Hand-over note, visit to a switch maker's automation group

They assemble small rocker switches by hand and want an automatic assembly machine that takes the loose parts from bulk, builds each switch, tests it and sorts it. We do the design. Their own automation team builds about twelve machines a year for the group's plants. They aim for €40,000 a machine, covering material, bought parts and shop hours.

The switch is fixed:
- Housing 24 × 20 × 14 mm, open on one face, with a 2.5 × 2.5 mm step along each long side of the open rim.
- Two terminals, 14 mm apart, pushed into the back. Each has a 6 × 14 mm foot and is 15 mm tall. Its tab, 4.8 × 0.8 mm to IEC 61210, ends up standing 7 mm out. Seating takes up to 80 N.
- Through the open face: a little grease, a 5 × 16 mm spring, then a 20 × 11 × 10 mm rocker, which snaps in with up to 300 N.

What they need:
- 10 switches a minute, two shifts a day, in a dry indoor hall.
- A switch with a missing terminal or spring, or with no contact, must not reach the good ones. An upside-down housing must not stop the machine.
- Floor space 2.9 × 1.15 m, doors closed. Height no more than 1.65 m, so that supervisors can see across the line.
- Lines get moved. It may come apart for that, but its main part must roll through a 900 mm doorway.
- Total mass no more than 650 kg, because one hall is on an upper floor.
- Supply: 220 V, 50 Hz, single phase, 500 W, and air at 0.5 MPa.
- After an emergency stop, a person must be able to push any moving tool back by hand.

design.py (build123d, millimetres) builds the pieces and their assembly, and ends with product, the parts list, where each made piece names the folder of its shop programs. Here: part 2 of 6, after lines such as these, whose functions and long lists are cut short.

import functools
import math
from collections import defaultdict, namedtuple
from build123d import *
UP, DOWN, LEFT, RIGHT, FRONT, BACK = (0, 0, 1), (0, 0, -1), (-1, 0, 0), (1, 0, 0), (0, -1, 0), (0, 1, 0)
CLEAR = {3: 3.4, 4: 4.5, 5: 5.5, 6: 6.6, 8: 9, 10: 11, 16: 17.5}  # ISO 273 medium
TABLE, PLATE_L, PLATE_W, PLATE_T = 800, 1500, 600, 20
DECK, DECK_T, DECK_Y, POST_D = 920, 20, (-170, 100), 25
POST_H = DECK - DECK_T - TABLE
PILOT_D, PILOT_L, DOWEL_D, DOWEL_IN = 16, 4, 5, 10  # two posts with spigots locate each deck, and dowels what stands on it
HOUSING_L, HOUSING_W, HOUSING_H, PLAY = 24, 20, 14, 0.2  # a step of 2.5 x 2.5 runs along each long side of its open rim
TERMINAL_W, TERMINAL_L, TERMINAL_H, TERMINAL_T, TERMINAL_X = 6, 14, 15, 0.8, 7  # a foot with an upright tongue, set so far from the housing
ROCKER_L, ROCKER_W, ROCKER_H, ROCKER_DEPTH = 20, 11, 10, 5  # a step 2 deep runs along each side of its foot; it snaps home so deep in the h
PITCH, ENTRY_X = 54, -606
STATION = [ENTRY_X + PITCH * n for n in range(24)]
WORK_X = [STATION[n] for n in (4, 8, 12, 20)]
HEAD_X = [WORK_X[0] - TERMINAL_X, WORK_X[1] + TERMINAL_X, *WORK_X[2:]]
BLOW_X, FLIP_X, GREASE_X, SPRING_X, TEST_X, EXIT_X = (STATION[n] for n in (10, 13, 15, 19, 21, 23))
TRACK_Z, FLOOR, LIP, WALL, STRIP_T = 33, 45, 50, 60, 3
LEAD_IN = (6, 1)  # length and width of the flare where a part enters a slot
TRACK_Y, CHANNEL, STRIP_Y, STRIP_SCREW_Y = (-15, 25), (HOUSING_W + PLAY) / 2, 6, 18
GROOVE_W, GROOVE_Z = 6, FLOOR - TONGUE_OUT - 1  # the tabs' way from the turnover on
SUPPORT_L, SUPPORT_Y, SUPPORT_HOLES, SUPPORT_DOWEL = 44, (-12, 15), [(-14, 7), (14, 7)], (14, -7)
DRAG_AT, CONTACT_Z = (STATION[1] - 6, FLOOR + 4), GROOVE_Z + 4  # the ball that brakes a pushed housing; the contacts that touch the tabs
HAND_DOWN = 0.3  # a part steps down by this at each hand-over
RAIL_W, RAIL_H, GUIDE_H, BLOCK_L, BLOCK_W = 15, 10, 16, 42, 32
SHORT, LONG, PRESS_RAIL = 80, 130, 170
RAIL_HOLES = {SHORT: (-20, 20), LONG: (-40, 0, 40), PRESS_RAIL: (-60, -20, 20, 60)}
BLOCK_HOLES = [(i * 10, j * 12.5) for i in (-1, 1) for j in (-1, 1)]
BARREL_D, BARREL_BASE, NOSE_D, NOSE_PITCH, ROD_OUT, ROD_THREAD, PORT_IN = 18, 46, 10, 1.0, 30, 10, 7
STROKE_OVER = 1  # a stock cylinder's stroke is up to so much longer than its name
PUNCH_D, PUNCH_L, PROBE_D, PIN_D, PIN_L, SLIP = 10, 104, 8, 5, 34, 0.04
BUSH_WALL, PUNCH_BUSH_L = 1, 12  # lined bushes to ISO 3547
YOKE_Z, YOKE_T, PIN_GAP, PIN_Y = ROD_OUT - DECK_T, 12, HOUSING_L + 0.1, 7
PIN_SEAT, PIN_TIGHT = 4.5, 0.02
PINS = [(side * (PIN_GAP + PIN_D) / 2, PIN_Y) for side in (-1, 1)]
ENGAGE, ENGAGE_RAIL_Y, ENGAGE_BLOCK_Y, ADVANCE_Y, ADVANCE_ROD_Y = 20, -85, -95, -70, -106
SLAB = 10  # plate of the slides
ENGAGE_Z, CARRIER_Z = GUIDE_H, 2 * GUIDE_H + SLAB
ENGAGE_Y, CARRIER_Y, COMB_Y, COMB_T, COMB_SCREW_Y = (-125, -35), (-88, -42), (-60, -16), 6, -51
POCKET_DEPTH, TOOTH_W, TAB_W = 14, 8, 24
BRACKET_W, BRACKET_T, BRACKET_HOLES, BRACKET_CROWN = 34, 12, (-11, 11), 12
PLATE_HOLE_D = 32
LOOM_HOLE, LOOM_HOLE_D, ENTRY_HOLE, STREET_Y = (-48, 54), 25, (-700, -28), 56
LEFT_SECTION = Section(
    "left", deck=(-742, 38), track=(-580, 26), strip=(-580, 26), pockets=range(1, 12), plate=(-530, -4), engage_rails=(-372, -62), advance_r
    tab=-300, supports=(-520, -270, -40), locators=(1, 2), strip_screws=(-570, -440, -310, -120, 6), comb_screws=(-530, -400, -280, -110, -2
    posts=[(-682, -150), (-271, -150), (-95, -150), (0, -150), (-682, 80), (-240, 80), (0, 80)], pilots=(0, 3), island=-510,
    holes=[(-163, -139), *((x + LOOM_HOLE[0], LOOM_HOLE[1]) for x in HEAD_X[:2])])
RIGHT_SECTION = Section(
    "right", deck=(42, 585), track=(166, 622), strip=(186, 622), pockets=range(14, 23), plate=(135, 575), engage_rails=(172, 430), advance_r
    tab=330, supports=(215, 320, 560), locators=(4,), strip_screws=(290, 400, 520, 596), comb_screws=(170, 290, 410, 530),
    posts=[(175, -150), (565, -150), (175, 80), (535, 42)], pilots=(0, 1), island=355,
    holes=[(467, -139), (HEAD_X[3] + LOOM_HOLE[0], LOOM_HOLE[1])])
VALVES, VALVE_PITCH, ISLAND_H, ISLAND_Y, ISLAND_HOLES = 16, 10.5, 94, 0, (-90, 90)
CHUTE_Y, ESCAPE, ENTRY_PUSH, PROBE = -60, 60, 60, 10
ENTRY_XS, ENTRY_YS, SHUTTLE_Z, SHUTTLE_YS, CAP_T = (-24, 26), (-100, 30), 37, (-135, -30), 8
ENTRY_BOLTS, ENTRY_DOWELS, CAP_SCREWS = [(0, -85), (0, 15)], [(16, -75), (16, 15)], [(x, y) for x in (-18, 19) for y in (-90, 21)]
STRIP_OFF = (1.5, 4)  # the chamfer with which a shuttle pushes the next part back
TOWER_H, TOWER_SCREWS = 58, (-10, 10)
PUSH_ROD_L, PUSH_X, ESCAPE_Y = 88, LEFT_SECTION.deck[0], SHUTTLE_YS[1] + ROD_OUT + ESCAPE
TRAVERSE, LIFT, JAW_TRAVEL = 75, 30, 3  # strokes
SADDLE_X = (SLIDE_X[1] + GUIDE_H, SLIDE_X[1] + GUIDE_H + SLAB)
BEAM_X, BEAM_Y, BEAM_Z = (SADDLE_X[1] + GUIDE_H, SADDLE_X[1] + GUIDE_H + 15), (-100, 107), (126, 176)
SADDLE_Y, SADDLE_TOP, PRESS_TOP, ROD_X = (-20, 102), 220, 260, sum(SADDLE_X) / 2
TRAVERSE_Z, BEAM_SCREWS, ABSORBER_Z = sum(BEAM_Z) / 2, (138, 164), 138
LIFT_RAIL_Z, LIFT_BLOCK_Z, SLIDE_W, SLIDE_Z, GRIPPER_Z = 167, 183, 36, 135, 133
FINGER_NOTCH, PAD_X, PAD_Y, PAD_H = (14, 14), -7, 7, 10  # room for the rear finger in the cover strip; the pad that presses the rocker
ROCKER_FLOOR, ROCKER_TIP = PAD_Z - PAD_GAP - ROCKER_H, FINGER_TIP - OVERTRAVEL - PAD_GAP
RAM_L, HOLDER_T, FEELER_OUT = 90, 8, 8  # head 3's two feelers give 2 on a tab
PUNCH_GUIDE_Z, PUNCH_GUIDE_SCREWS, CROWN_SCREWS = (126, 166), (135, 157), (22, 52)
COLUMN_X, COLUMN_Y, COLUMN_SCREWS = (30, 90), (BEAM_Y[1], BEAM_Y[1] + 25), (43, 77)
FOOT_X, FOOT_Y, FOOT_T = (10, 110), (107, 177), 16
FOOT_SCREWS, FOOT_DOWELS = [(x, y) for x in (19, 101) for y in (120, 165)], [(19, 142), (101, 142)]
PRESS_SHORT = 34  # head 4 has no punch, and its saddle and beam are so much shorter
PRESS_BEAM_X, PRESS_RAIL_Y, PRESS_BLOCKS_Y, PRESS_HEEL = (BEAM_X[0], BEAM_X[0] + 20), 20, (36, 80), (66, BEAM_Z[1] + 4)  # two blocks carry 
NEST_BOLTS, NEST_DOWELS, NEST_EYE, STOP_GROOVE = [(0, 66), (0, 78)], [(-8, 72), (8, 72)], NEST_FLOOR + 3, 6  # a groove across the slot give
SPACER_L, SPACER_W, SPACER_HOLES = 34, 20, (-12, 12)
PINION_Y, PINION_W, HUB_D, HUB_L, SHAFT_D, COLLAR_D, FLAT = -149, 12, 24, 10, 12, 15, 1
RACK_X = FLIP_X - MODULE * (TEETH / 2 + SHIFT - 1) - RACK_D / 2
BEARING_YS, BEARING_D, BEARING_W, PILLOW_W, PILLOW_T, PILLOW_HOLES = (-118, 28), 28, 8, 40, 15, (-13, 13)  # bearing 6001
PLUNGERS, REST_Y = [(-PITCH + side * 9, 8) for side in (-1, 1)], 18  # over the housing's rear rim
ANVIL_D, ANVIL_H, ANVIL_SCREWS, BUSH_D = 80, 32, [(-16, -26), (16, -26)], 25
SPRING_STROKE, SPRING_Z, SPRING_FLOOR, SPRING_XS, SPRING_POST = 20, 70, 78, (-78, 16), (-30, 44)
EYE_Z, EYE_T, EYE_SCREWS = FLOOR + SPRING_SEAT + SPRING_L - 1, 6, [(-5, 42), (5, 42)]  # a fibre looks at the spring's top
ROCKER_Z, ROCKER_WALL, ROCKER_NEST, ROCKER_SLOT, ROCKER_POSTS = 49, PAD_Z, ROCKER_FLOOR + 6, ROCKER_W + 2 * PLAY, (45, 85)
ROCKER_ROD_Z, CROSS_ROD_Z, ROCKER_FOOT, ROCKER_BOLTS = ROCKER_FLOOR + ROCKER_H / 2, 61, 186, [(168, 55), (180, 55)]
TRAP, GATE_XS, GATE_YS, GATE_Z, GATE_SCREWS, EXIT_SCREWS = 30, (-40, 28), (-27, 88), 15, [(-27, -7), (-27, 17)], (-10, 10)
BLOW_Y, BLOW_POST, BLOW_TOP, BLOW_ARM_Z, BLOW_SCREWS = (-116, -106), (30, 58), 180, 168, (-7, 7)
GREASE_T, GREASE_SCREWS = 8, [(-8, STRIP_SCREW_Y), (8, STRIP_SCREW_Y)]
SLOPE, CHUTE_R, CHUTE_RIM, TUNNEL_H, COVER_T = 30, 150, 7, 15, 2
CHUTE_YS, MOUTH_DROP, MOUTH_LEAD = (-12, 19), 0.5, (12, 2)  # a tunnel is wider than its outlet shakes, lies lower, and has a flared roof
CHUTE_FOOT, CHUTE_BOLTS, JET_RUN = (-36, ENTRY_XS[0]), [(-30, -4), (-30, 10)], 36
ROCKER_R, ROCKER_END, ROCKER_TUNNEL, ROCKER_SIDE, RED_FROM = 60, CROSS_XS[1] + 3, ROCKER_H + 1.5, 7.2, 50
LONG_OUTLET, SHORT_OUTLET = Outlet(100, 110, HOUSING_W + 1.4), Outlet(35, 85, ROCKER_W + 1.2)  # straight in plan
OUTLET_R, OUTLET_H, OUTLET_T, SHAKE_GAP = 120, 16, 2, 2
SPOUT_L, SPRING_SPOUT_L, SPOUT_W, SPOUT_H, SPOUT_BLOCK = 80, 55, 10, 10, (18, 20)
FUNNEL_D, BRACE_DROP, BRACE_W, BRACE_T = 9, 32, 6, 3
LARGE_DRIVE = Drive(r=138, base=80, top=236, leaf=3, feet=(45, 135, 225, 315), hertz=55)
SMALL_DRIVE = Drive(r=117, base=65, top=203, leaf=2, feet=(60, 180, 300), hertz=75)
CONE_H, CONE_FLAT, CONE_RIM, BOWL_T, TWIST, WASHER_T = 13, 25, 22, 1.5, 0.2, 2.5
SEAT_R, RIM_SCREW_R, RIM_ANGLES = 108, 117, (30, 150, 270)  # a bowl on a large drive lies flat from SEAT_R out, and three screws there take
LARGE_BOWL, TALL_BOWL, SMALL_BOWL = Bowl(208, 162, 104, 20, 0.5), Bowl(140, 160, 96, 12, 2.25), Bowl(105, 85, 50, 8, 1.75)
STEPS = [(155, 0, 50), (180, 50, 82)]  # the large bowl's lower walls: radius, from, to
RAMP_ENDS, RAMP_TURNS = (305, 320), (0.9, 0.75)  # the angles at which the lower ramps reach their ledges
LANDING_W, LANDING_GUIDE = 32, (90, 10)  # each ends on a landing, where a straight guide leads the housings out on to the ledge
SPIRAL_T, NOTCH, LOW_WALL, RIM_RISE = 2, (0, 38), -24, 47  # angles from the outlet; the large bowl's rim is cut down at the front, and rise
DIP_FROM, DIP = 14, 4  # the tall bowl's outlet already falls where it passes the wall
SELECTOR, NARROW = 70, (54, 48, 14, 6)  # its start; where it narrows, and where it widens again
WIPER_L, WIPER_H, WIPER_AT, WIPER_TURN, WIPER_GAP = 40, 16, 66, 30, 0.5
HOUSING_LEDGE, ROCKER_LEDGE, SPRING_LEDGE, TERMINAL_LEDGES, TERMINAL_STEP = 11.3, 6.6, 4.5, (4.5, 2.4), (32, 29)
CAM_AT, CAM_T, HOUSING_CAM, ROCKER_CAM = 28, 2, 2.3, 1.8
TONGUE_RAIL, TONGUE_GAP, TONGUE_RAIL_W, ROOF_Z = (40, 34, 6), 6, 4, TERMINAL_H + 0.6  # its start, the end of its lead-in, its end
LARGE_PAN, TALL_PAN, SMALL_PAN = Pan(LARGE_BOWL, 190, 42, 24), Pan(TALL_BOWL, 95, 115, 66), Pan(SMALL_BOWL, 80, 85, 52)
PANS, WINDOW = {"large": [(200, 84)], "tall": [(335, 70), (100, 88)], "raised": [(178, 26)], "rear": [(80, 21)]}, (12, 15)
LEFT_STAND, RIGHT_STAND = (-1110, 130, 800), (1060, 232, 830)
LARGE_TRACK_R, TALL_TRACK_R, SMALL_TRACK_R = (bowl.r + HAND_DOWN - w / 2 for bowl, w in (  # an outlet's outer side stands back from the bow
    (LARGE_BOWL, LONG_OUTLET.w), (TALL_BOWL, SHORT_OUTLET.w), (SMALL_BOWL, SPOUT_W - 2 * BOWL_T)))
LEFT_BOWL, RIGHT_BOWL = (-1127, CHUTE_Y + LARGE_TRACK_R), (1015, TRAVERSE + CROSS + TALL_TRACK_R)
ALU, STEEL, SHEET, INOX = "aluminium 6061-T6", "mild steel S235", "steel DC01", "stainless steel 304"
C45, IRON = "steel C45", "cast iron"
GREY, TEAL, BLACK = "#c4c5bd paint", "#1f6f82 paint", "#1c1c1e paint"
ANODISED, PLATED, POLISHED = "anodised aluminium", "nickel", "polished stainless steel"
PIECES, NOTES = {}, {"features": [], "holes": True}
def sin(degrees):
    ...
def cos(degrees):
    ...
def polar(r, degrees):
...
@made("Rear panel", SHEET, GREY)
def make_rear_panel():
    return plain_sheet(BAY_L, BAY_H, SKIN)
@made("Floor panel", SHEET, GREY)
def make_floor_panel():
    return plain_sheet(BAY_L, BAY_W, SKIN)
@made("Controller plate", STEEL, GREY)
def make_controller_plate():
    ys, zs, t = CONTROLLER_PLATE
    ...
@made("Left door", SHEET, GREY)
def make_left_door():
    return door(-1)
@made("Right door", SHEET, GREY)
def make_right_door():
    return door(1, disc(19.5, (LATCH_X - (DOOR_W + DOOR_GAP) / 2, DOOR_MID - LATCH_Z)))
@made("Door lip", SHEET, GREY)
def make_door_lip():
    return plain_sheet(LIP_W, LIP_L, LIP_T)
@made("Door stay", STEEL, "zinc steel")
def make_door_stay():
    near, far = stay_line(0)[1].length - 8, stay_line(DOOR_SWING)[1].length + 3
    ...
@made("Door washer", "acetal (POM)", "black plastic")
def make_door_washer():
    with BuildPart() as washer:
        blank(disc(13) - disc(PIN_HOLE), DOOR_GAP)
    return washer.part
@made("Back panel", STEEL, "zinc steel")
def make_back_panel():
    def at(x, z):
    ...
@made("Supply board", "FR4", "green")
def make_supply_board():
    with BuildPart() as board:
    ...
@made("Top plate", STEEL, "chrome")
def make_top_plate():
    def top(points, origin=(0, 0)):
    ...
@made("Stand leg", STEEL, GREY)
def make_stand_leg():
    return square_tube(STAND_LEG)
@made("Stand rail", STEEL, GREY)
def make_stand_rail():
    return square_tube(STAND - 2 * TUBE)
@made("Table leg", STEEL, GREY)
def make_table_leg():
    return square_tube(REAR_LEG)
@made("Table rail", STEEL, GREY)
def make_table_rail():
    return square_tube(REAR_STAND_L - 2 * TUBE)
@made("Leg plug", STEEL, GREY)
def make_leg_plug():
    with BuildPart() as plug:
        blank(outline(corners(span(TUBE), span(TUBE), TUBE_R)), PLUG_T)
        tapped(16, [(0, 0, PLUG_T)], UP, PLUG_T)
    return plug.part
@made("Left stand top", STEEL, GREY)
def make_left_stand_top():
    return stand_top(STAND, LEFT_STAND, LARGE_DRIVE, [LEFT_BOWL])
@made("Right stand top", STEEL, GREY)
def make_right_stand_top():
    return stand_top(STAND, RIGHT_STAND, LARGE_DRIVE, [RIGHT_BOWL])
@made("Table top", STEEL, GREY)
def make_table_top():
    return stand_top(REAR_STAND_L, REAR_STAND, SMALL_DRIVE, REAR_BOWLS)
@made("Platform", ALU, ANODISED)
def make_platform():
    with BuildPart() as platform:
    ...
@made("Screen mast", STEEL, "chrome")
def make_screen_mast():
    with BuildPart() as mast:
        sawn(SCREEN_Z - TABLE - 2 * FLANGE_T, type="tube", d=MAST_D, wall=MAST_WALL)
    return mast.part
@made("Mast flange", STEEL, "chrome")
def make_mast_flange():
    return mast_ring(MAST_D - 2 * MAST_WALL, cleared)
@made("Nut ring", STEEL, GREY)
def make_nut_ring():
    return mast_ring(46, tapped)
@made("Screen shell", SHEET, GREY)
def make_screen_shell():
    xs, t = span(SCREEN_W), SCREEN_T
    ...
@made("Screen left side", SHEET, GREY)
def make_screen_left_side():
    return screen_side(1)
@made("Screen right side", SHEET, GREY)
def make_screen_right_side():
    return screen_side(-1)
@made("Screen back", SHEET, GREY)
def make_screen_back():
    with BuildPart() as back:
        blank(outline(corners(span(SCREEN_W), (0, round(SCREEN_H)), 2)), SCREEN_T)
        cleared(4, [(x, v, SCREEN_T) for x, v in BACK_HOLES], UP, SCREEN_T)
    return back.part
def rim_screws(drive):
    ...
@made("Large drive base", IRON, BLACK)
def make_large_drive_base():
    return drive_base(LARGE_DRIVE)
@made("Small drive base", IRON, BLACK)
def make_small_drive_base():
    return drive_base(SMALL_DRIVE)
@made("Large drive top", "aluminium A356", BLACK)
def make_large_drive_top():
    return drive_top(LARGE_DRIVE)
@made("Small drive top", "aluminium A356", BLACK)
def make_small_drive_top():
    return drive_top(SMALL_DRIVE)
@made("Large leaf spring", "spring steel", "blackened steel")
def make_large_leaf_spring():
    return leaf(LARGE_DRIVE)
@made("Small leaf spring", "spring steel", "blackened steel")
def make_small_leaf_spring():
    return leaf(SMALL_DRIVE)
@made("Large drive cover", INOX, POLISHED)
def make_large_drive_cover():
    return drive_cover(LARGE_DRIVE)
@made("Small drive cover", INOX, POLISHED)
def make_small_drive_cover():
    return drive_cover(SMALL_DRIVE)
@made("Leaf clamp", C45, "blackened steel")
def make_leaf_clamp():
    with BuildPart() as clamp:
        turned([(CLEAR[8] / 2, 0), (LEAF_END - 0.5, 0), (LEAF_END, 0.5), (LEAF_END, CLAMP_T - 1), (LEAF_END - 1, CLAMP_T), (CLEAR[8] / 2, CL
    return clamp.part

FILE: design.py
@made("Bowl spacer", ALU, ANODISED)
def make_bowl_spacer():
    with BuildPart() as spacer:
        turned(corners((CLEAR[10] / 2, CONE_FLAT - 3), (0, CONE_H)))
    return spacer.part


def bowl_floor(r, drive):
    """A shallow cone that sheds the parts toward the spiral, with a flat rim that lies on the drive."""
    under = [(CLEAR[10] / 2, CONE_H), (CONE_FLAT, CONE_H), (min(r - CONE_RIM, SEAT_R), 0), (r, 0)]
    with BuildPart() as floor:
        turned(under + [(x, z + BOWL_T) for x, z in under[::-1]])
        if drive is LARGE_DRIVE:
            cleared(6, level(rim_screws(drive), BOWL_T), UP, BOWL_T)
    return floor.part


@made("Large bowl floor", INOX, "stainless steel")
def make_large_bowl_floor():
    return bowl_floor(STEPS[0][0], LARGE_DRIVE)


@made("Tall bowl floor", INOX, "stainless steel")
def make_tall_bowl_floor():
    return bowl_floor(TALL_BOWL.r, LARGE_DRIVE)


@made("Small bowl floor", INOX, "stainless steel")
def make_small_bowl_floor():
    return bowl_floor(SMALL_BOWL.r, SMALL_DRIVE)


def plain_wall(r, z0, z1):
    with BuildPart() as wall:
        rolled(r, BOWL_T, z1 - z0, 90)
    return wall.part


def bowl_wall(bowl, pans, hand, sill, foot=0):
    """The top wall, open where the outlet leaves at the front, with a window from each return pan."""
    low, high, (wide, tall) = bowl.exit - sill - foot, bowl.exit + OUTLET_H + 2 - foot, WINDOW
    cuts, slants = [(*sorted(270 + hand * a for a in NOTCH), low, high)], []
    if bowl is LARGE_BOWL:
        cuts, slants = [(270 + LOW_WALL, 270 + NOTCH[1], low, bowl.h + 1 - foot)], [(270 + NOTCH[1], 270 + NOTCH[1] + RIM_RISE, high)]
    elif bowl is TALL_BOWL:
        cuts.append((*sorted(270 + hand * a for a in (DIP_FROM, NOTCH[1])), low - DIP, high))
    cuts += [(*span(wide, a), z + BOWL_T - foot, z + BOWL_T + tall - foot) for a, z in pans]
    with BuildPart() as wall:
        rolled(bowl.r, BOWL_T, bowl.h - foot, 90, cuts=cuts, slants=slants)
    return wall.part


@made("Lower step wall", INOX, TEAL, inside="stainless steel")
def make_lower_step_wall():
    return plain_wall(*STEPS[0])


@made("Upper step wall", INOX, TEAL, inside="stainless steel")
def make_upper_step_wall():
    return plain_wall(*STEPS[1])


@made("Large bowl wall", INOX, TEAL, inside="stainless steel")
def make_large_bowl_wall():
    return bowl_wall(LARGE_BOWL, PANS["large"], 1, OUTLET_T, STEPS[1][2])


@made("Tall bowl wall", INOX, TEAL, inside="stainless steel")
def make_tall_bowl_wall():
    return bowl_wall(TALL_BOWL, PANS["tall"], -1, OUTLET_T)


@made("Small bowl wall", INOX, TEAL, inside="stainless steel")
def make_small_bowl_wall():
    return bowl_wall(SMALL_BOWL, PANS["raised"], 1, BOWL_T)


@made("Rear bowl wall", INOX, TEAL, inside="stainless steel")
def make_rear_bowl_wall():
    return bowl_wall(SMALL_BOWL, PANS["rear"], -1, BOWL_T)


@made("Outlet guide", INOX, POLISHED)
def make_outlet_guide():  # the track's outer side where the large bowl's wall is cut down
    with BuildPart() as strip:
        rolled(LARGE_BOWL.r, BOWL_T, OUTLET_H, 270 + LOW_WALL + 0.1, -LOW_WALL - 0.1)
    return strip.part


def ledge(inner, outer):
    """A ring with a landing inside it, which begins on the x axis, where the ramp from below ends."""
    x = inner - LANDING_W
    with BuildPart() as ring:
        blank((disc(2 * outer) - (disc(2 * inner) - outline(corners((x, outer), (0, outer))))).faces()[0], BOWL_T)
    return ring.part


@made("Landing guide", INOX, "stainless steel")
def make_landing_guide():
    return plain_sheet(*LANDING_GUIDE, BOWL_T)


@made("Lower ledge", INOX, "stainless steel")
def make_lower_ledge():
    return ledge(STEPS[0][0], STEPS[1][0])


@made("Upper ledge", INOX, "stainless steel")
def make_upper_ledge():
    return ledge(STEPS[1][0], LARGE_BOWL.r)


def spiral(wall, width, rise, turns, hand):
    """Flat bar wound on edge, which climbs by rise to end at the front, its top at z = 0."""
    r, pitch = wall - width / 2, rise / turns
    start = 270 - hand * 360 * turns
    path = Edge.make_helix(pitch, rise, r, (0, 0, -rise - SPIRAL_T / 2), lefthand=hand < 0).rotate(Axis.Z, start)
    outward = Vector(*polar(1, start))
    NOTES["features"].append({"kind": "coil", "r": r, "pitch": hand * pitch, "turns": turns, "w": width, "start": tuple(path @ 0), "heading": tuple(path % 0), "toward": tuple(-outward)})
    with BuildPart() as track:
        sweep(Plane(path @ 0, outward, path % 0) * outline(corners(span(width), span(SPIRAL_T))), path, is_frenet=True)
    return track.part


RAMP_TOPS = [STEPS[0][2] + BOWL_T, STEPS[1][2] + BOWL_T]


def top_rise(bowl):
    return bowl.exit - SPIRAL_T - (RAMP_TOPS[1] if bowl is LARGE_BOWL else BOWL_T)


@made("Wiper blade", INOX, "stainless steel")
def make_wiper_blade():  # sweeps off parts that stand too high or ride on others
    with BuildPart() as blade:
        blank(outline(corners((0, WIPER_L), span(WIPER_H))), BOWL_T)
    return blade.part


def selector(bowl, ledges):
    """It lies before the front of a bowl that feeds anticlockwise, and is turned over for the other hand. ledges: (angle, width) of its narrow part."""
    widths = [(SELECTOR - 0.1, bowl.track), (NARROW[0], bowl.track), *ledges, (NARROW[3], bowl.track), (0, bowl.track)]
    with BuildPart() as plate:
        blank(arc_band(bowl.r, [(270 - a, w) for a, w in widths]), SPIRAL_T)
    return plate.part


@made("Housing selector", INOX, "stainless steel")
def make_housing_selector():
    return selector(LARGE_BOWL, [(a, HOUSING_LEDGE) for a in NARROW[1:3]])


@made("Rocker selector", INOX, "stainless steel")
def make_rocker_selector():
    return selector(TALL_BOWL, [(a, ROCKER_LEDGE) for a in NARROW[1:3]])


@made("Spring selector", INOX, "stainless steel")
def make_spring_selector():
    return selector(SMALL_BOWL, [(a, SPRING_LEDGE) for a in NARROW[1:3]])


@made("Terminal selector", INOX, "stainless steel")
def make_terminal_selector():
    wide, narrow = TERMINAL_LEDGES
    return selector(SMALL_BOWL, [(NARROW[1], wide), (TERMINAL_STEP[0], wide), (TERMINAL_STEP[1], narrow), (NARROW[2], narrow)])


def selector_cam(bowl, height):
    """A flat segment that stands so far out of the wall, across the x axis."""
    with BuildPart() as cam:
        blank((disc(2 * bowl.r) & outline(corners((bowl.r - height, bowl.r + 1), span(bowl.r)))).faces()[0], CAM_T)
    return cam.part


@made("Housing cam", INOX, "stainless steel")
def make_housing_cam():
    return selector_cam(LARGE_BOWL, HOUSING_CAM)


@made("Rocker cam", INOX, "stainless steel")
def make_rocker_cam():
    return selector_cam(TALL_BOWL, ROCKER_CAM)


def rail_band(lead):
    """From the wall to the tongue rail's inner side; with lead, to its outer side."""
    start, knee, end = (270 - a for a in TONGUE_RAIL)
    return arc_band(SMALL_BOWL.r, [(start, TONGUE_GAP + TONGUE_RAIL_W / 2), (knee, TONGUE_GAP), (end, TONGUE_GAP)] if lead else [(a, TONGUE_GAP + TONGUE_RAIL_W) for a in (start, end)])


@made("Tongue rail", INOX, "stainless steel")
def make_tongue_rail():
    with BuildPart() as rail:
        blank((rail_band(False) - rail_band(True)).faces()[0], SPIRAL_T)
    return rail.part


@made("Rail roof", INOX, "stainless steel")
def make_rail_roof():  # carries the tongue rail
    with BuildPart() as roof:
        blank(rail_band(False), SPIRAL_T)
    return roof.part


@made("Lower ramp", INOX, "stainless steel")
def make_lower_ramp():
    return spiral(STEPS[0][0], LARGE_BOWL.track, RAMP_TOPS[0] - BOWL_T - SPIRAL_T, RAMP_TURNS[0], 1)


@made("Middle ramp", INOX, "stainless steel")
def make_middle_ramp():
    return spiral(STEPS[1][0], LARGE_BOWL.track, RAMP_TOPS[1] - RAMP_TOPS[0] - SPIRAL_T, RAMP_TURNS[1], 1)


@made("Upper ramp", INOX, "stainless steel")
def make_upper_ramp():
    return spiral(LARGE_BOWL.r, LARGE_BOWL.track, top_rise(LARGE_BOWL), LARGE_BOWL.turns, 1)


@made("Tall spiral", INOX, "stainless steel")
def make_tall_spiral():
    return spiral(TALL_BOWL.r, TALL_BOWL.track, top_rise(TALL_BOWL), TALL_BOWL.turns, -1)


@made("Small spiral", INOX, "stainless steel")
def make_small_spiral():
    return spiral(SMALL_BOWL.r, SMALL_BOWL.track, top_rise(SMALL_BOWL), SMALL_BOWL.turns, 1)


@made("Rear spiral", INOX, "stainless steel")
def make_rear_spiral():
    return spiral(SMALL_BOWL.r, SMALL_BOWL.track, top_rise(SMALL_BOWL), SMALL_BOWL.turns, -1)


def pan_sweep(pan):
    """Half the angle of a pan's wall, which ends on the bowl."""
    outside = pan.bowl.r + BOWL_T
    return math.degrees(math.acos((outside ** 2 - pan.off ** 2 - pan.r ** 2) / (2 * pan.off * pan.r)))


def pan_floor(pan):
    outside = pan.bowl.r + BOWL_T
    with BuildPart() as floor:
        blank((disc(2 * pan.r) - disc(2 * outside, (-pan.off, 0))).faces()[0], BOWL_T)
    return floor.part


def pan_wall(pan):
    with BuildPart() as wall:
        rolled(pan.r, BOWL_T, pan.h, -pan_sweep(pan), 2 * pan_sweep(pan))
    return wall.part


@made("Large pan floor", INOX, TEAL)
def make_large_pan_floor():
    return pan_floor(LARGE_PAN)


@made("Tall pan floor", INOX, TEAL)
def make_tall_pan_floor():
    return pan_floor(TALL_PAN)


@made("Small pan floor", INOX, TEAL)
def make_small_pan_floor():
    return pan_floor(SMALL_PAN)


@made("Large pan wall", INOX, TEAL)
def make_large_pan_wall():
    return pan_wall(LARGE_PAN)


@made("Tall pan wall", INOX, TEAL, inside="stainless steel")
def make_tall_pan_wall():
    return pan_wall(TALL_PAN)


@made("Small pan wall", INOX, TEAL, inside="stainless steel")
def make_small_pan_wall():
    return pan_wall(SMALL_PAN)


def outlet_end(outlet):
    return outlet.flat + OUTLET_R * sin(SLOPE) + outlet.run * cos(SLOPE), -OUTLET_R * (1 - cos(SLOPE)) - outlet.run * sin(SLOPE)


def outlet_floor(outlet):
    with BuildPart() as floor:
        blank(outline(corners((0, outlet.flat), span(outlet.w))), OUTLET_T)
        flange((outlet.flat, -outlet.w / 2), (outlet.flat, outlet.w / 2), OUTLET_T, [(SLOPE, OUTLET_R - OUTLET_T, outlet.run)])
    return floor.part


def outlet_side(outlet):
    def edge(h):
        knee, (x, z) = outlet.flat + (OUTLET_R + h) * math.tan(math.radians(SLOPE / 2)), outlet_end(outlet)
        return [(0, h), (knee, h, OUTLET_R + h), (x + h * sin(SLOPE), z + h * cos(SLOPE))]
    with BuildPart() as side:
        blank(outline(edge(-OUTLET_T) + edge(OUTLET_H - OUTLET_T)[::-1]), BOWL_T)
    return side.part


@made("Long outlet floor", INOX, "stainless steel")
def make_long_outlet_floor():
    return outlet_floor(LONG_OUTLET)


@made("Short outlet floor", INOX, "stainless steel")
def make_short_outlet_floor():
    return outlet_floor(SHORT_OUTLET)


@made("Long outlet side", INOX, POLISHED)
def make_long_outlet_side():
    return outlet_side(LONG_OUTLET)


@made("Short outlet side", INOX, POLISHED)
def make_short_outlet_side():
    return outlet_side(SHORT_OUTLET)


def spout_channel(length):
    with BuildPart() as spout:
        sawn(length, type="channel", w=SPOUT_W, h=SPOUT_H, wall=BOWL_T)
    return spout.part


@made("Spout", INOX, "stainless steel")
def make_spout():
    return spout_channel(SPOUT_L)


@made("Spring spout", INOX, "stainless steel")
def make_spring_spout():
    return spout_channel(SPRING_SPOUT_L)


@made("Spout block", INOX, "stainless steel")
def make_spout_block():
    side, length = SPOUT_BLOCK
    with BuildPart() as socket:
        block(span(side), span(side), (0, length))
        tapped(NOSE_D, [(0, 0, length)], UP, 8.5, blind=True, pitch=NOSE_PITCH)
        funnel(SPRING_HOLE, FUNNEL_D, [(0, 0, 0)], DOWN, length - 9)
    return socket.part


BRACE_AT = (SPRING_SPOUT_L + SPOUT_BLOCK[1] / 2, SMALL_TRACK_R)  # under the block's middle


@made("Spout brace", INOX, "stainless steel")
def make_spout_brace():
    wall, end, top = SMALL_BOWL.r + BOWL_T, math.hypot(*BRACE_AT) + BRACE_W, (SPRING_HOLE - SPOUT_BLOCK[0]) / 2
    with BuildPart() as brace:
        blank(outline([(wall, -BRACE_DROP), (end, -BRACE_DROP, 2), (end, top), (end - BRACE_W, top), (end - BRACE_W, BRACE_W - BRACE_DROP, 2), (wall, BRACE_W - BRACE_DROP)]), BRACE_T)
    return brace.part


# ---------------------------------------------------------------- decks, track and combs

def pair(at, offsets, along="x"):
    return [(at[0] + d, at[1]) if along == "x" else (at[0], at[1] + d) for d in offsets]


def shifted(points, at):
    return [(at[0] + x, at[1] + y) for x, y in points]


def level(points, z):
    return [(x, y, z) for x, y in points]


def deck_bolts(section):
    """M5 screws that come up through a deck, by what they hold."""
    bolts = {"track": [p for x in section.supports for p in shifted(SUPPORT_HOLES, (x, 0))]}
    if section is LEFT_SECTION:
        bolts["entry"] = shifted(ENTRY_BOLTS, (ENTRY_X, 0)) + shifted(CHUTE_BOLTS, (ENTRY_X, CHUTE_Y))
        bolts["nests"] = [p for x in HEAD_X[:2] for p in shifted(NEST_BOLTS, (x, 0))]
    else:
        bolts["pillows"] = [p for y in PILLOW_YS for p in pair((FLIP_X, y), PILLOW_HOLES)] + pair((FLIP_X + PITCH, REST_Y), (-6, 6))
        bolts["spring"] = pair((SPRING_X + SPRING_POST[0], SPRING_POST[1]), SPACER_HOLES)
    return bolts


def deck_dowels(section):
    """By what they locate: the long ones pass through a support into the track."""
    track_dowels = [p for x in (section.supports[0], section.supports[-1]) for p in shifted([SUPPORT_DOWEL], (x, 0))]
    if section is LEFT_SECTION:
        return track_dowels, shifted(ENTRY_DOWELS, (ENTRY_X, 0)) + [p for x in HEAD_X[:2] for p in shifted(NEST_DOWELS, (x, 0))]
    return track_dowels, [(FLIP_X, y) for y in PILLOW_YS]


PILLOW_YS = (BEARING_YS[0] - PILLOW_T / 2, BEARING_YS[1] + PILLOW_T / 2)
ENTRY_BRACKETS = pair((PUSH_X + BRACKET_T / 2, 0), BRACKET_HOLES, "y") + pair((ENTRY_X, ESCAPE_Y - BRACKET_T / 2), BRACKET_HOLES)
ROCKER_SCREWS = [p for x in ROCKER_POSTS for p in pair((x, 0), SPACER_HOLES, "y")]
SUNK = 5.5  # counterbores for M5


def deck(section):
    with BuildPart() as plate:
        entry = [disc(PLATE_HOLE_D, ENTRY_HOLE)] if section is LEFT_SECTION else []
        blank(outline(corners(section.deck, DECK_Y, 2)) - [disc(LOOM_HOLE_D, p) for p in section.holes] - entry, DECK_T)
        cleared(8, level(section.posts, DECK_T), UP, DECK_T)
        drilled(PILOT_D, level([section.posts[k] for k in section.pilots], 0), DOWN, PILOT_L + 0.5, "seat")
        reamed(DOWEL_D, level([p for points in deck_dowels(section) for p in points], DECK_T), UP, DECK_T)
        cleared(5, level([p for points in deck_bolts(section).values() for p in points], 0), DOWN, DECK_T, SUNK)
        tapped(3, [(x, ENGAGE_RAIL_Y + y, DECK_T) for x in section.engage_rails for y in RAIL_HOLES[SHORT]], UP, 8, blind=True)
        tapped(NOSE_D, [(WORK_X[n - 1], 0, DECK_T) for n in section.locators], UP, DECK_T, pitch=NOSE_PITCH)
        tapped(5, level(pair((section.island, ISLAND_Y), ISLAND_HOLES), 0), DOWN, 11, blind=True)
        anvil = [p for p in shifted(ANVIL_SCREWS, (HEAD_X[2], 0)) if section.deck[0] < p[0] < section.deck[1]]
        tapped(5, level(anvil + (ENTRY_BRACKETS if section is LEFT_SECTION else shifted(ROCKER_SCREWS, (HEAD_X[3], TRAVERSE))), DECK_T), UP, 13.5, blind=True)
        if section is RIGHT_SECTION:
            reamed(BUSH_D, [(RACK_X, PINION_Y, DECK_T)], UP, DECK_T)
    return plate.part


@made("Left deck", STEEL, "chrome")
def make_left_deck():
    return deck(LEFT_SECTION)


@made("Right deck", STEEL, "chrome")
def make_right_deck():
    return deck(RIGHT_SECTION)


@made("Deck post", C45, "chrome")
def make_deck_post():
    with BuildPart() as post:
        turned([(0, 0), (POST_D / 2 - 0.5, 0), (POST_D / 2, 0.5), (POST_D / 2, POST_H - 0.5), (POST_D / 2 - 0.5, POST_H), (0, POST_H)])
        tapped(8, [(0, 0, POST_H)], UP, 18, blind=True)
        tapped(8, [(0, 0, 0)], DOWN, 18, blind=True)
    return post.part


@made("Pilot post", C45, "chrome")
def make_pilot_post():
    r, spigot = POST_D / 2, PILOT_D / 2 - 0.01
    end = [(0, -PILOT_L), (spigot - 0.5, -PILOT_L), (spigot, 0.5 - PILOT_L), (spigot, 0), (r - 0.5, 0), (r, 0.5)]
    with BuildPart() as post:
        turned(end + [(x, POST_H - z) for x, z in end[::-1]])
        tapped(8, [(0, 0, POST_H + PILOT_L)], UP, 18 + PILOT_L, blind=True)
        tapped(8, [(0, 0, -PILOT_L)], DOWN, 18 + PILOT_L, blind=True)
    return post.part


def flare(half):
    """The lead-in of a slot that runs along u from u = 0."""
    length, wider = LEAD_IN
    return [(0, -half - wider), (length, -half), (length, half), (0, half + wider)]


def strip_screws(section):
    """The grease holder's two also hold the right strip."""
    return [(x, STRIP_SCREW_Y) for x in section.strip_screws] + (shifted(GREASE_SCREWS, (GREASE_X, 0)) if section is RIGHT_SECTION else [])


def groove(xs, top):
    """The way of a switch's tabs, with a lead-in."""
    pocket(xs, span(GROOVE_W), (GROOVE_Z, top))
    prism(shifted(flare(GROOVE_W / 2), (xs[0], 0)), "z", (GROOVE_Z, top), Mode.SUBTRACT)


CONTACTS = [(TEST_X + side * TERMINAL_X, TRACK_Y[1], CONTACT_Z) for side in (-1, 1)]


def track(section):
    (front, back), floor_t = TRACK_Y, FLOOR - TRACK_Z
    with BuildPart() as bar:
        prism([(front, TRACK_Z), (back, TRACK_Z), (back, WALL), (CHANNEL, WALL), (CHANNEL, FLOOR), (-CHANNEL, FLOOR), (-CHANNEL, LIP), (front, LIP)], "x", section.track)
        prism(shifted(flare(CHANNEL), (section.track[0], 0)), "z", (FLOOR, WALL), Mode.SUBTRACT)
        if section is RIGHT_SECTION:
            groove(section.track, FLOOR)
            pocket(span(FINGER_NOTCH[0], HEAD_X[3]), (CHANNEL, back), (ROCKER_NEST, WALL))
        tapped(5, level(deck_bolts(section)["track"], TRACK_Z), DOWN, floor_t)
        reamed(DOWEL_D, level(deck_dowels(section)[0], TRACK_Z), DOWN, floor_t)
        reamed(PIN_D, level([p for n in section.locators for p in shifted(PINS, (WORK_X[n - 1], 0))], TRACK_Z), DOWN, floor_t)
        tapped(4, level(strip_screws(section), WALL), UP, 10, blind=True)
        if section is LEFT_SECTION:
            tapped(6, [(DRAG_AT[0], back, DRAG_AT[1])], BACK, back - CHANNEL)
        else:
            tapped(5, [(EXIT_X + GATE_SCREWS[0][0], GATE_SCREWS[0][1], TRACK_Z)], DOWN, floor_t)
            tapped(5, [(EXIT_X + GATE_SCREWS[1][0], GATE_SCREWS[1][1], TRACK_Z)], DOWN, floor_t, blind=True)
            tapped(4, CONTACTS + [(SPRING_X + x, back, z) for x, z in EYE_SCREWS], BACK, 8, blind=True)
            drilled(3, CONTACTS, BACK, back - GROOVE_W / 2)
    return bar.part


@made("Left track", "wear steel 450 HB", PLATED)
def make_left_track():
    return track(LEFT_SECTION)


@made("Right track", "wear steel 450 HB", PLATED)
def make_right_track():
    return track(RIGHT_SECTION)


def cover_strip(section):
    with BuildPart() as strip:
        notches = [outline(corners(span(FINGER_NOTCH[0], HEAD_X[n - 1]), (0, FINGER_NOTCH[1]), 1)) for n in section.locators]
        blank(outline(corners(section.strip, (STRIP_Y, TRACK_Y[1]), 1)) - notches, STRIP_T)
        cleared(4, level(strip_screws(section), STRIP_T), UP, STRIP_T)
    return strip.part

@made("Left cover strip", INOX, "stainless steel")
def make_left_cover_strip():
    return cover_strip(LEFT_SECTION)


@made("Right cover strip", INOX, "stainless steel")
def make_right_cover_strip():
    return cover_strip(RIGHT_SECTION)


@made("Track support", ALU, ANODISED)
def make_track_support():
    with BuildPart() as support:
        block(span(SUPPORT_L), SUPPORT_Y, (0, TRACK_Z))
        cleared(5, level(SUPPORT_HOLES, TRACK_Z), UP, TRACK_Z)
        reamed(DOWEL_D, [(*SUPPORT_DOWEL, TRACK_Z)], UP, TRACK_Z)
        nose_hole((0, SUPPORT_Y[1], ENGAGE_Z + SLAB / 2), BACK, SUPPORT_Y[1] - SUPPORT_Y[0])
    return support.part


def advance_brackets(section):
    """Middles of the brackets of the advance cylinder and of its stop."""
    return section.tab + ROD_OUT + PITCH - BRACKET_T / 2, section.tab - TAB_W - 5 - BRACKET_T / 2


def engage_holes(section):
    return [(x + v, ENGAGE_BLOCK_Y + u) for x in section.engage_rails for u, v in BLOCK_HOLES]


def carrier_holes(section):
    return [p for x in section.advance_rails for p in shifted(BLOCK_HOLES, (x - PITCH / 2, ADVANCE_Y))]


BLOW_BOLTS = pair((BLOW_X + sum(BLOW_POST) / 2, sum(BLOW_Y) / 2), (-8, 8))


def engage_plate(section):
    with BuildPart() as plate:
        block(section.plate, ENGAGE_Y, (0, SLAB))
        cleared(3, level(engage_holes(section), SLAB), UP, SLAB, 3.5)
        tapped(3, [(x + u, ADVANCE_Y, SLAB) for x in section.advance_rails for u in RAIL_HOLES[LONG]], UP, SLAB)
        tapped(5, [(*p, SLAB) for x in advance_brackets(section) for p in pair((x, ADVANCE_ROD_Y), BRACKET_HOLES, "y")], UP, SLAB)
        rod_hole((section.supports[1], ENGAGE_Y[1], SLAB / 2), BACK)
        if section is LEFT_SECTION:
            cleared(5, level(BLOW_BOLTS, 0), DOWN, SLAB, SUNK)
    return plate.part


@made("Left engage plate", ALU, ANODISED)
def make_left_engage_plate():
    return engage_plate(LEFT_SECTION)


@made("Right engage plate", ALU, ANODISED)
def make_right_engage_plate():
    return engage_plate(RIGHT_SECTION)


def comb_span(section):
    reach = HOUSING_L / 2 + TOOTH_W
    return STATION[section.pockets[0]] - reach, STATION[section.pockets[-1]] + reach


def carrier(section):
    (x0, x1), (y0, y1), tip = comb_span(section), CARRIER_Y, ADVANCE_ROD_Y - 8
    with BuildPart() as bar:
        prism([(x0 + 20, y0), (section.tab - TAB_W, y0, 7), (section.tab - TAB_W, tip), (section.tab, tip), (section.tab, y0, 7), (x1 - 16, y0), (x1 - 16, y1), (x0 + 20, y1)], "z", (0, SLAB))
        cleared(3, level(carrier_holes(section), SLAB), UP, SLAB, 3.5)
        tapped(4, [(x, COMB_SCREW_Y, SLAB) for x in section.comb_screws], UP, SLAB)
        rod_hole((section.tab, ADVANCE_ROD_Y, SLAB / 2), RIGHT)
    return bar.part


@made("Left comb carrier", ALU, ANODISED)
def make_left_comb_carrier():
    return carrier(LEFT_SECTION)


@made("Right comb carrier", ALU, ANODISED)
def make_right_comb_carrier():
    return carrier(RIGHT_SECTION)


def comb(section):
    (x0, x1), (back, tips), half, lead = comb_span(section), COMB_Y, (HOUSING_L + PLAY) / 2, 2
    root, edge = tips - POCKET_DEPTH - 3, []
    for x in (STATION[n] for n in reversed(section.pockets)):
        edge += [(x + half + lead, tips), (x + half, tips - 2 * lead), (x + half, root, 3), (x - half, root, 3), (x - half, tips - 2 * lead), (x - half - lead, tips)]
    with BuildPart() as plate:
        prism([(x0, back), (x1, back), (x1, tips), *edge, (x0, tips)], "z", (0, COMB_T))
        cleared(4, [(x, COMB_SCREW_Y, COMB_T) for x in section.comb_screws], UP, COMB_T)
    return plate.part


@made("Left comb", "wear steel 450 HB", PLATED)
def make_left_comb():
    return comb(LEFT_SECTION)


@made("Right comb", "wear steel 450 HB", PLATED)
def make_right_comb():
    return comb(RIGHT_SECTION)


def bracket(height):
    """Holds a cylinder's nose or a shock absorber so high, along y."""
    with BuildPart() as stand:
        block(span(BRACKET_W), span(BRACKET_T), (0, height + BRACKET_CROWN))
        cleared(5, [(x, 0, height + BRACKET_CROWN) for x in BRACKET_HOLES], UP, height + BRACKET_CROWN)
        nose_hole((0, BRACKET_T / 2, height), BACK, BRACKET_T)
    return stand.part


ADVANCE_H, ROD_CLEAR = GUIDE_H + SLAB / 2, 1  # the push rod runs so far above the floor of shuttle and track
ENTRY_ROD_Z = FLOOR + ROD_CLEAR + PUNCH_D / 2


@made("Advance bracket", ALU, ANODISED)
def make_advance_bracket():
    return bracket(ADVANCE_H)


@made("Entry bracket", ALU, ANODISED)
def make_entry_bracket():
    return bracket(ENTRY_ROD_Z)


def plunger(d, length, tip_d, tip_l):
    """A ground pin that screws on a cylinder's rod; it points along z."""
    r = (d - SLIP) / 2
    with BuildPart() as pin:
        turned([(0, 0), (r - 0.3, 0), (r, 0.3), (r, length - tip_l), (tip_d / 2, length), (0, length)])
        rod_hole((0, 0, 0), DOWN)
    return pin.part


@made("Punch", "hardened shaft steel", "steel")
def make_punch():
    return plunger(PUNCH_D, PUNCH_L, 6, 4)


@made("Push rod", "hardened shaft steel", "steel")
def make_push_rod():
    return plunger(PUNCH_D, PUSH_ROD_L, 8, 1)


@made("Probe pin", "hardened shaft steel", "steel")
def make_probe_pin():  # stops on a housing's back, and sinks into one that has come the wrong way up
    return plunger(PROBE_D, PIN_L, 4, 6)


@made("Probe ram", "hardened shaft steel", "steel")
def make_probe_ram():
    r = (PUNCH_D - SLIP) / 2
    with BuildPart() as ram:
        turned([(0, 0), (r - 0.3, 0), (r, 0.3), (r, RAM_L - 0.5), (r - 0.5, RAM_L), (0, RAM_L)])
        rod_hole((0, 0, 0), DOWN)
        tapped(4, [(0, 0, RAM_L)], UP, 10, blind=True)
    return ram.part


def pin_profile(seat_d, shank_d):
    """Its seat is pressed into the yoke, and its shank runs in the track."""
    seat, r, foot = seat_d / 2, shank_d / 2, 1.8
    shoulder = [(seat, YOKE_T), (r, YOKE_T)] if r > seat else []
    return [(0, 0), (foot, 0), (seat, 2 * (seat - foot)), *shoulder, (r, PIN_L - 4), (1, PIN_L), (0, PIN_L)]


@made("Locating pin", "hardened shaft steel", "steel")
def make_locating_pin():
    with BuildPart() as pin:
        turned(pin_profile(PIN_SEAT + PIN_TIGHT, PIN_D - SLIP))
    return pin.part


@made("Locator yoke", C45, "blackened steel")
def make_locator_yoke():
    with BuildPart() as yoke:
        block(span(PIN_GAP + 3 * PIN_D + 2), (-6, PIN_Y + 6), (0, YOKE_T), r=2)
        reamed(PIN_SEAT, level(PINS, YOKE_T), UP, YOKE_T)
        tapped(5, [(0, 0, YOKE_T)], UP, YOKE_T)
    return yoke.part


# ---------------------------------------------------------------- entry station and chutes

SHUTTLE_HALF = HOUSING_L / 2 + PLAY


@made("Entry block", C45, PLATED)
def make_entry_block():
    with BuildPart() as body:
        block(ENTRY_XS, ENTRY_YS, (0, WALL))
        pocket((-SHUTTLE_HALF, SHUTTLE_HALF), ENTRY_YS, (SHUTTLE_Z, WALL))
        side = [(ENTRY_XS[0], PLAY - CHUTE_YS[0]), (-SHUTTLE_HALF - 2, HOUSING_W / 2 + PLAY), (0, HOUSING_W / 2 + PLAY)]  # a funnel from the wide tunnel
        prism([(x, CHUTE_Y - y) for x, y in side] + [(x, CHUTE_Y + y) for x, y in side[::-1]], "z", (FLOOR, WALL), Mode.SUBTRACT)
        throat = HOUSING_W / 2 + PLAY
        mouth = throat + STROKE_OVER + LEAD_IN[1]  # a funnel from the shuttle's wide pocket to the track
        prism([(SHUTTLE_HALF, -mouth), (ENTRY_XS[1], -throat), (ENTRY_XS[1], throat), (SHUTTLE_HALF, mouth)], "z", (FLOOR, WALL), Mode.SUBTRACT)
        reamed(PUNCH_D, [(ENTRY_XS[0], 0, ENTRY_ROD_Z)], LEFT, -ENTRY_XS[0] - SHUTTLE_HALF)
        tapped(4, level(CAP_SCREWS, WALL), UP, 10, blind=True)
        tapped(5, level(ENTRY_BOLTS, 0), DOWN, 13, blind=True)
        dowel_holes(ENTRY_DOWELS)
    return body.part


@made("Entry shuttle", "wear steel 450 HB", PLATED)
def make_entry_shuttle():  # its pocket is wider toward the rear, so that it lies open to the chute at the longest stroke too
    (x0, x1), (y0, y1), (deep, long) = span(HOUSING_L), span(HOUSING_W + 2 * PLAY + STROKE_OVER, CHUTE_Y + STROKE_OVER / 2), STRIP_OFF
    with BuildPart() as shuttle:
        block((x0, x1), SHUTTLE_YS, (SHUTTLE_Z, WALL - PLAY))
        prism([(x0, y0 - long), (x0 + deep, y0), (x1, y0), (x1, y1), (x0, y1)], "z", (FLOOR, WALL), Mode.SUBTRACT)
        rod_hole((0, SHUTTLE_YS[1], ENTRY_ROD_Z), BACK)
    return shuttle.part


@made("Entry cap", ALU, ANODISED)
def make_entry_cap():
    with BuildPart() as cap:
        block(ENTRY_XS, ENTRY_YS, (0, CAP_T))
        cleared(4, level(CAP_SCREWS, CAP_T), UP, CAP_T)
        cleared(4, level(pair((0, CHUTE_Y), TOWER_SCREWS), 0), DOWN, CAP_T, 4.5)
        reamed(PROBE_D + 2 * BUSH_WALL, [(0, CHUTE_Y, CAP_T)], UP, CAP_T)
        tapped(3, [(0, 0, CAP_T)], UP, CAP_T)
    return cap.part


@made("Probe tower", ALU, ANODISED)
def make_probe_tower():
    with BuildPart() as tower:
        block(span(30), span(20), (0, TOWER_H))
        prism([(-5, 0), (5, 0), (5, TOWER_H - 14, 4.5), (-5, TOWER_H - 14, 4.5)], "y", span(20), Mode.SUBTRACT)
        nose_hole((0, 0, TOWER_H), UP, 19)
        tapped(4, level(pair((0, 0), TOWER_SCREWS), 0), DOWN, 10, blind=True)
    return tower.part


def outlet_mouth(bowl_at, stand, bowl, outlet, hand, station):
    """Where a fixed chute's floor begins, clear of the shaking outlet: x from its station, and height."""
    x, z = outlet_end(outlet)
    return bowl_at[0] + hand * (x + SHAKE_GAP * cos(SLOPE)) - station, stand[2] + LARGE_DRIVE.top + bowl.exit + z - SHAKE_GAP * sin(SLOPE) - MOUTH_DROP - DECK


HOUSING_MOUTH = outlet_mouth(LEFT_BOWL, LEFT_STAND, LARGE_BOWL, LONG_OUTLET, 1, ENTRY_X)
ROCKER_MOUTH = outlet_mouth(RIGHT_BOWL, RIGHT_STAND, TALL_BOWL, SHORT_OUTLET, -1, HEAD_X[3])
CHUTE_EDGES = (-CHUTE_RIM, TUNNEL_H + CHUTE_RIM)
ROCKER_KNEE = (ROCKER_MOUTH[1] - ROCKER_FLOOR - HAND_DOWN) / sin(SLOPE)  # along the slope, to where it would meet the level
ROCKER_RUN = ROCKER_KNEE - ROCKER_R * math.tan(math.radians(SLOPE / 2))


def on_slope(mouth, hand, run, h):
    return mouth[0] + hand * (run * cos(SLOPE) + h * sin(SLOPE)), mouth[1] - run * sin(SLOPE) + h * cos(SLOPE)


def housing_line(h, past=0):
    """A line h above the housing chute's floor, from its mouth to the entry block."""
    knee = HOUSING_MOUTH[0] + (HOUSING_MOUTH[1] - FLOOR) * cos(SLOPE) / sin(SLOPE) + h * math.tan(math.radians(SLOPE / 2))
    return [on_slope(HOUSING_MOUTH, 1, -past, h), (knee, FLOOR + h, CHUTE_R - h), (ENTRY_XS[0] + past, FLOOR + h)]


def rocker_line(h, past=0):
    knee = on_slope(ROCKER_MOUTH, -1, ROCKER_KNEE - h * math.tan(math.radians(SLOPE / 2)), h)
    return [on_slope(ROCKER_MOUTH, -1, -past, h), (*knee, ROCKER_R - h), (ROCKER_END - past, knee[1])]


def tunnel(line, mouth, hand, h):
    """A tunnel's outline, with its roof flared at the mouth."""
    return line(0, 1) + line(h, 1)[:0:-1] + [on_slope(mouth, hand, MOUTH_LEAD[0], h), on_slope(mouth, hand, -1, h + MOUTH_LEAD[1])]


RIM_LINES = (-CHUTE_RIM / 2, TUNNEL_H + CHUTE_RIM / 2)
HOUSING_COVER_SCREWS = [on_slope(HOUSING_MOUTH, 1, 15, RIM_LINES[0]), on_slope(HOUSING_MOUTH, 1, 120, RIM_LINES[1]), (ENTRY_XS[0] - 10, FLOOR + RIM_LINES[0])]
JET_X, JET_Z = on_slope(HOUSING_MOUTH, 1, JET_RUN, -CHUTE_RIM)
JET_SEAT = (JET_X, 0, JET_Z)  # air from below keeps the housings from sticking
UNDER_CHUTE, JET_VALVE = (-sin(SLOPE), 0, -cos(SLOPE)), (PUSH_X - 80, CHUTE_Y, DECK - 33)
LEAD_COVER_SCREWS, ROCKER_COVER_SCREWS = ([on_slope(ROCKER_MOUTH, -1, run, ROCKER_TUNNEL + CHUTE_RIM / 2) for run in runs] for runs in ((16, RED_FROM - 8), (RED_FROM + 10, ROCKER_RUN - 15)))


@made("Housing chute", ALU, ANODISED)
def make_housing_chute():
    (a, b), under = CHUTE_FOOT, FLOOR - CHUTE_RIM
    with BuildPart() as chute:
        prism([*housing_line(CHUTE_EDGES[0])[:2], (a, under, 7), (a, 0), (b, 0), *housing_line(CHUTE_EDGES[1])[::-1]], "y", CHUTE_YS)
        prism(tunnel(housing_line, HOUSING_MOUTH, 1, TUNNEL_H), "y", (CHUTE_YS[0], -CHUTE_YS[0]), Mode.SUBTRACT)
        tapped(3, [(x, CHUTE_YS[0], z) for x, z in HOUSING_COVER_SCREWS], FRONT, 8, blind=True)
        tapped(5, level(CHUTE_BOLTS, 0), DOWN, 13, blind=True)
        tapped(5, [JET_SEAT], UNDER_CHUTE, CHUTE_RIM)
    return chute.part


@made("Housing chute cover", INOX, "stainless steel")
def make_housing_chute_cover():
    with BuildPart() as cover:
        blank(outline(housing_line(CHUTE_EDGES[0]) + housing_line(CHUTE_EDGES[1])[::-1]), COVER_T)
        cleared(3, level(HOUSING_COVER_SCREWS, COVER_T), UP, COVER_T)
    return cover.part


@made("Rocker chute", ALU, ANODISED)
def make_rocker_chute():
    mouth, back = rocker_line(-CHUTE_RIM)[0], ROCKER_SIDE + CHUTE_RIM
    knee = (ROCKER_FOOT, mouth[1] - (mouth[0] - ROCKER_FOOT) * sin(SLOPE) / cos(SLOPE), 7)
    with BuildPart() as chute:
        prism([(ROCKER_END, ROCKER_Z), (ROCKER_FOOT, ROCKER_Z), knee, mouth, *rocker_line(ROCKER_TUNNEL + CHUTE_RIM)], "y", (-ROCKER_SIDE, back))
        prism(tunnel(rocker_line, ROCKER_MOUTH, -1, ROCKER_TUNNEL), "y", (-ROCKER_SIDE, ROCKER_SIDE), Mode.SUBTRACT)
        tapped(3, [(x, -ROCKER_SIDE, z) for x, z in LEAD_COVER_SCREWS + ROCKER_COVER_SCREWS], FRONT, 8, blind=True)
        cleared(4, [(x, back, z) for x, z in ROCKER_BOLTS], BACK, back + ROCKER_SIDE)
    return chute.part


def rocker_cover(runs, screws):
    with BuildPart() as cover:
        blank(outline([on_slope(ROCKER_MOUTH, -1, run, h) for run, h, _ in corners(runs, (ROCKER_H / 2, ROCKER_TUNNEL + CHUTE_RIM + 2))]), COVER_T)
        cleared(3, level(screws, COVER_T), UP, COVER_T)
    return cover.part


@made("Rocker chute cover", "acrylic", "#b01828 plastic")
def make_rocker_chute_cover():
    return rocker_cover((RED_FROM, ROCKER_RUN), ROCKER_COVER_SCREWS)


@made("Rocker mouth cover", INOX, "stainless steel")
def make_rocker_mouth_cover():
    return rocker_cover((0, RED_FROM - 0.5), LEAD_COVER_SCREWS)


# ---------------------------------------------------------------- work heads

@made("Head foot", ALU, ANODISED)
def make_head_foot():
    with BuildPart() as foot:
        block(FOOT_X, FOOT_Y, (0, FOOT_T))
        cleared(6, level(FOOT_SCREWS, FOOT_T), UP, FOOT_T)
        reamed(6, level(FOOT_DOWELS, FOOT_T), UP, FOOT_T)
        cleared(8, [(x, sum(COLUMN_Y) / 2, 0) for x in COLUMN_SCREWS], DOWN, FOOT_T, 8.5)
    return foot.part


COLUMN_Z = TABLE + FOOT_T - DECK
BEAM_MID = sum(BEAM_X) / 2


def column(beam_x, m):
    thick = COLUMN_Y[1] - COLUMN_Y[0]
    with BuildPart() as upright:
        block(COLUMN_X, COLUMN_Y, (COLUMN_Z, BEAM_Z[1]))
        cleared(m, [(sum(beam_x) / 2, COLUMN_Y[1], z) for z in BEAM_SCREWS], BACK, thick, m + 0.5)
        nose_hole((ROD_X, COLUMN_Y[1], TRAVERSE_Z), BACK, thick)
        tapped(8, [(x, sum(COLUMN_Y) / 2, COLUMN_Z) for x in COLUMN_SCREWS], DOWN, 20, blind=True)
    return upright.part


@made("Column", ALU, ANODISED)
def make_column():
    return column(BEAM_X, 6)


@made("Press column", STEEL, PLATED)
def make_press_column():
    return column(PRESS_BEAM_X, 8)


def beam(xs, front, rail_holes, m):
    with BuildPart() as bar:
        block(xs, (front, BEAM_Y[1]), BEAM_Z)
        tapped(3, [(xs[0], y, TRAVERSE_Z) for y in rail_holes], LEFT, 8, blind=True)
        tapped(m, [(sum(xs) / 2, BEAM_Y[1], z) for z in BEAM_SCREWS], BACK, m + 13, blind=True)
        tapped(6, [(BEAM_MID, front, z) for z in BEAM_SCREWS], FRONT, 19, blind=True)
    return bar.part


@made("Beam", ALU, ANODISED)
def make_beam():
    return beam(BEAM_X, BEAM_Y[0], RAIL_HOLES[LONG], 6)


@made("Press beam", STEEL, PLATED)
def make_press_beam():
    return beam(PRESS_BEAM_X, BEAM_Y[0] + PRESS_SHORT, [PRESS_RAIL_Y + y for y in RAIL_HOLES[PRESS_RAIL]], 8)


@made("Stop plate", ALU, ANODISED)
def make_stop_plate():
    x0, x1, (z0, z1), front = COLUMN_X[0] + 2, BEAM_X[1] + 5, BEAM_Z, BEAM_Y[0] - SLAB
    with BuildPart() as plate:
        prism([(x0, z0), (x1, z0), (x1, z1), (x0 + 8, z1), (x0, z1 - 8)], "y", (front, BEAM_Y[0]))
        cleared(6, [(BEAM_MID, front, z) for z in BEAM_SCREWS], FRONT, SLAB, 6.5)
        nose_hole((ROD_X, front, ABSORBER_Z), FRONT, SLAB)
    return plate.part


SADDLE_HOLES, PRESS_HOLES = ([(y + u, TRAVERSE_Z + v) for y in blocks for u, v in BLOCK_HOLES] for blocks in ([TRAVERSE / 2], PRESS_BLOCKS_Y))
SLIDE_HOLES = [(TRAVERSE + v, LIFT_BLOCK_Z + u) for u, v in BLOCK_HOLES]
LIFT_RAIL_HOLES = [(SADDLE_X[0], TRAVERSE, LIFT_RAIL_Z + z) for z in RAIL_HOLES[SHORT]]
PRESS_CROWN_SCREWS = [(x, TRAVERSE + y) for x in (SADDLE_X[0] + 7, PRESS_HEEL[0] - 7) for y in (-18, 18)]


def saddle_outline(top, front, short=0):
    y0, y1 = SADDLE_Y[0] + short, SADDLE_Y[1]
    return [(y0, BEAM_Z[0]), (y1, BEAM_Z[0]), (y1, top), (front, top), (y0, SADDLE_TOP - 25)]


@made("Saddle", ALU, ANODISED)
def make_saddle():
    with BuildPart() as plate:
        prism(saddle_outline(SADDLE_TOP, -10), "x", SADDLE_X)
        cleared(3, [(SADDLE_X[0], y, z) for y, z in SADDLE_HOLES], LEFT, SLAB, 3.5)
        tapped(3, LIFT_RAIL_HOLES, LEFT, SLAB)
        cleared(4, [(SADDLE_X[1], 0, z) for z in PUNCH_GUIDE_SCREWS], RIGHT, SLAB, 4.5)
        tapped(5, [(ROD_X, y, SADDLE_TOP) for y in CROWN_SCREWS], UP, 13, blind=True)
        rod_hole((ROD_X, SADDLE_Y[1], TRAVERSE_Z), BACK)
    return plate.part


@made("Press saddle", ALU, ANODISED)
def make_press_saddle():
    """Above the beam it thickens to a heel, on which the crown stands with two rows of screws."""
    heel, under = PRESS_HEEL
    with BuildPart() as plate:
        prism(saddle_outline(PRESS_TOP, 45, PRESS_SHORT), "x", (SADDLE_X[0], heel))
        pocket((SADDLE_X[1], heel), SADDLE_Y, (BEAM_Z[0], under))
        cleared(3, [(SADDLE_X[0], y, z) for y, z in PRESS_HOLES], LEFT, SLAB, 3.5)
        tapped(3, LIFT_RAIL_HOLES[:1], LEFT, SLAB)
        tapped(3, LIFT_RAIL_HOLES[1:], LEFT, 8, blind=True)
        tapped(6, level(PRESS_CROWN_SCREWS, PRESS_TOP), UP, 15, blind=True)
        rod_hole((ROD_X, SADDLE_Y[1], TRAVERSE_Z), BACK)
    return plate.part


@made("Crown plate", ALU, ANODISED)
def make_crown_plate():
    with BuildPart() as plate:
        prism([(-13, -13, 3), (13, -13), (SADDLE_X[1], 5), (SADDLE_X[1], TRAVERSE - 5), (13, TRAVERSE + 13), (-13, TRAVERSE + 13, 3)], "z", (0, SLAB))
        tapped(NOSE_D, [(0, y, SLAB) for y in (0, TRAVERSE)], UP, SLAB, pitch=NOSE_PITCH)
        cleared(5, [(ROD_X, y, SLAB) for y in CROWN_SCREWS], UP, SLAB)
    return plate.part
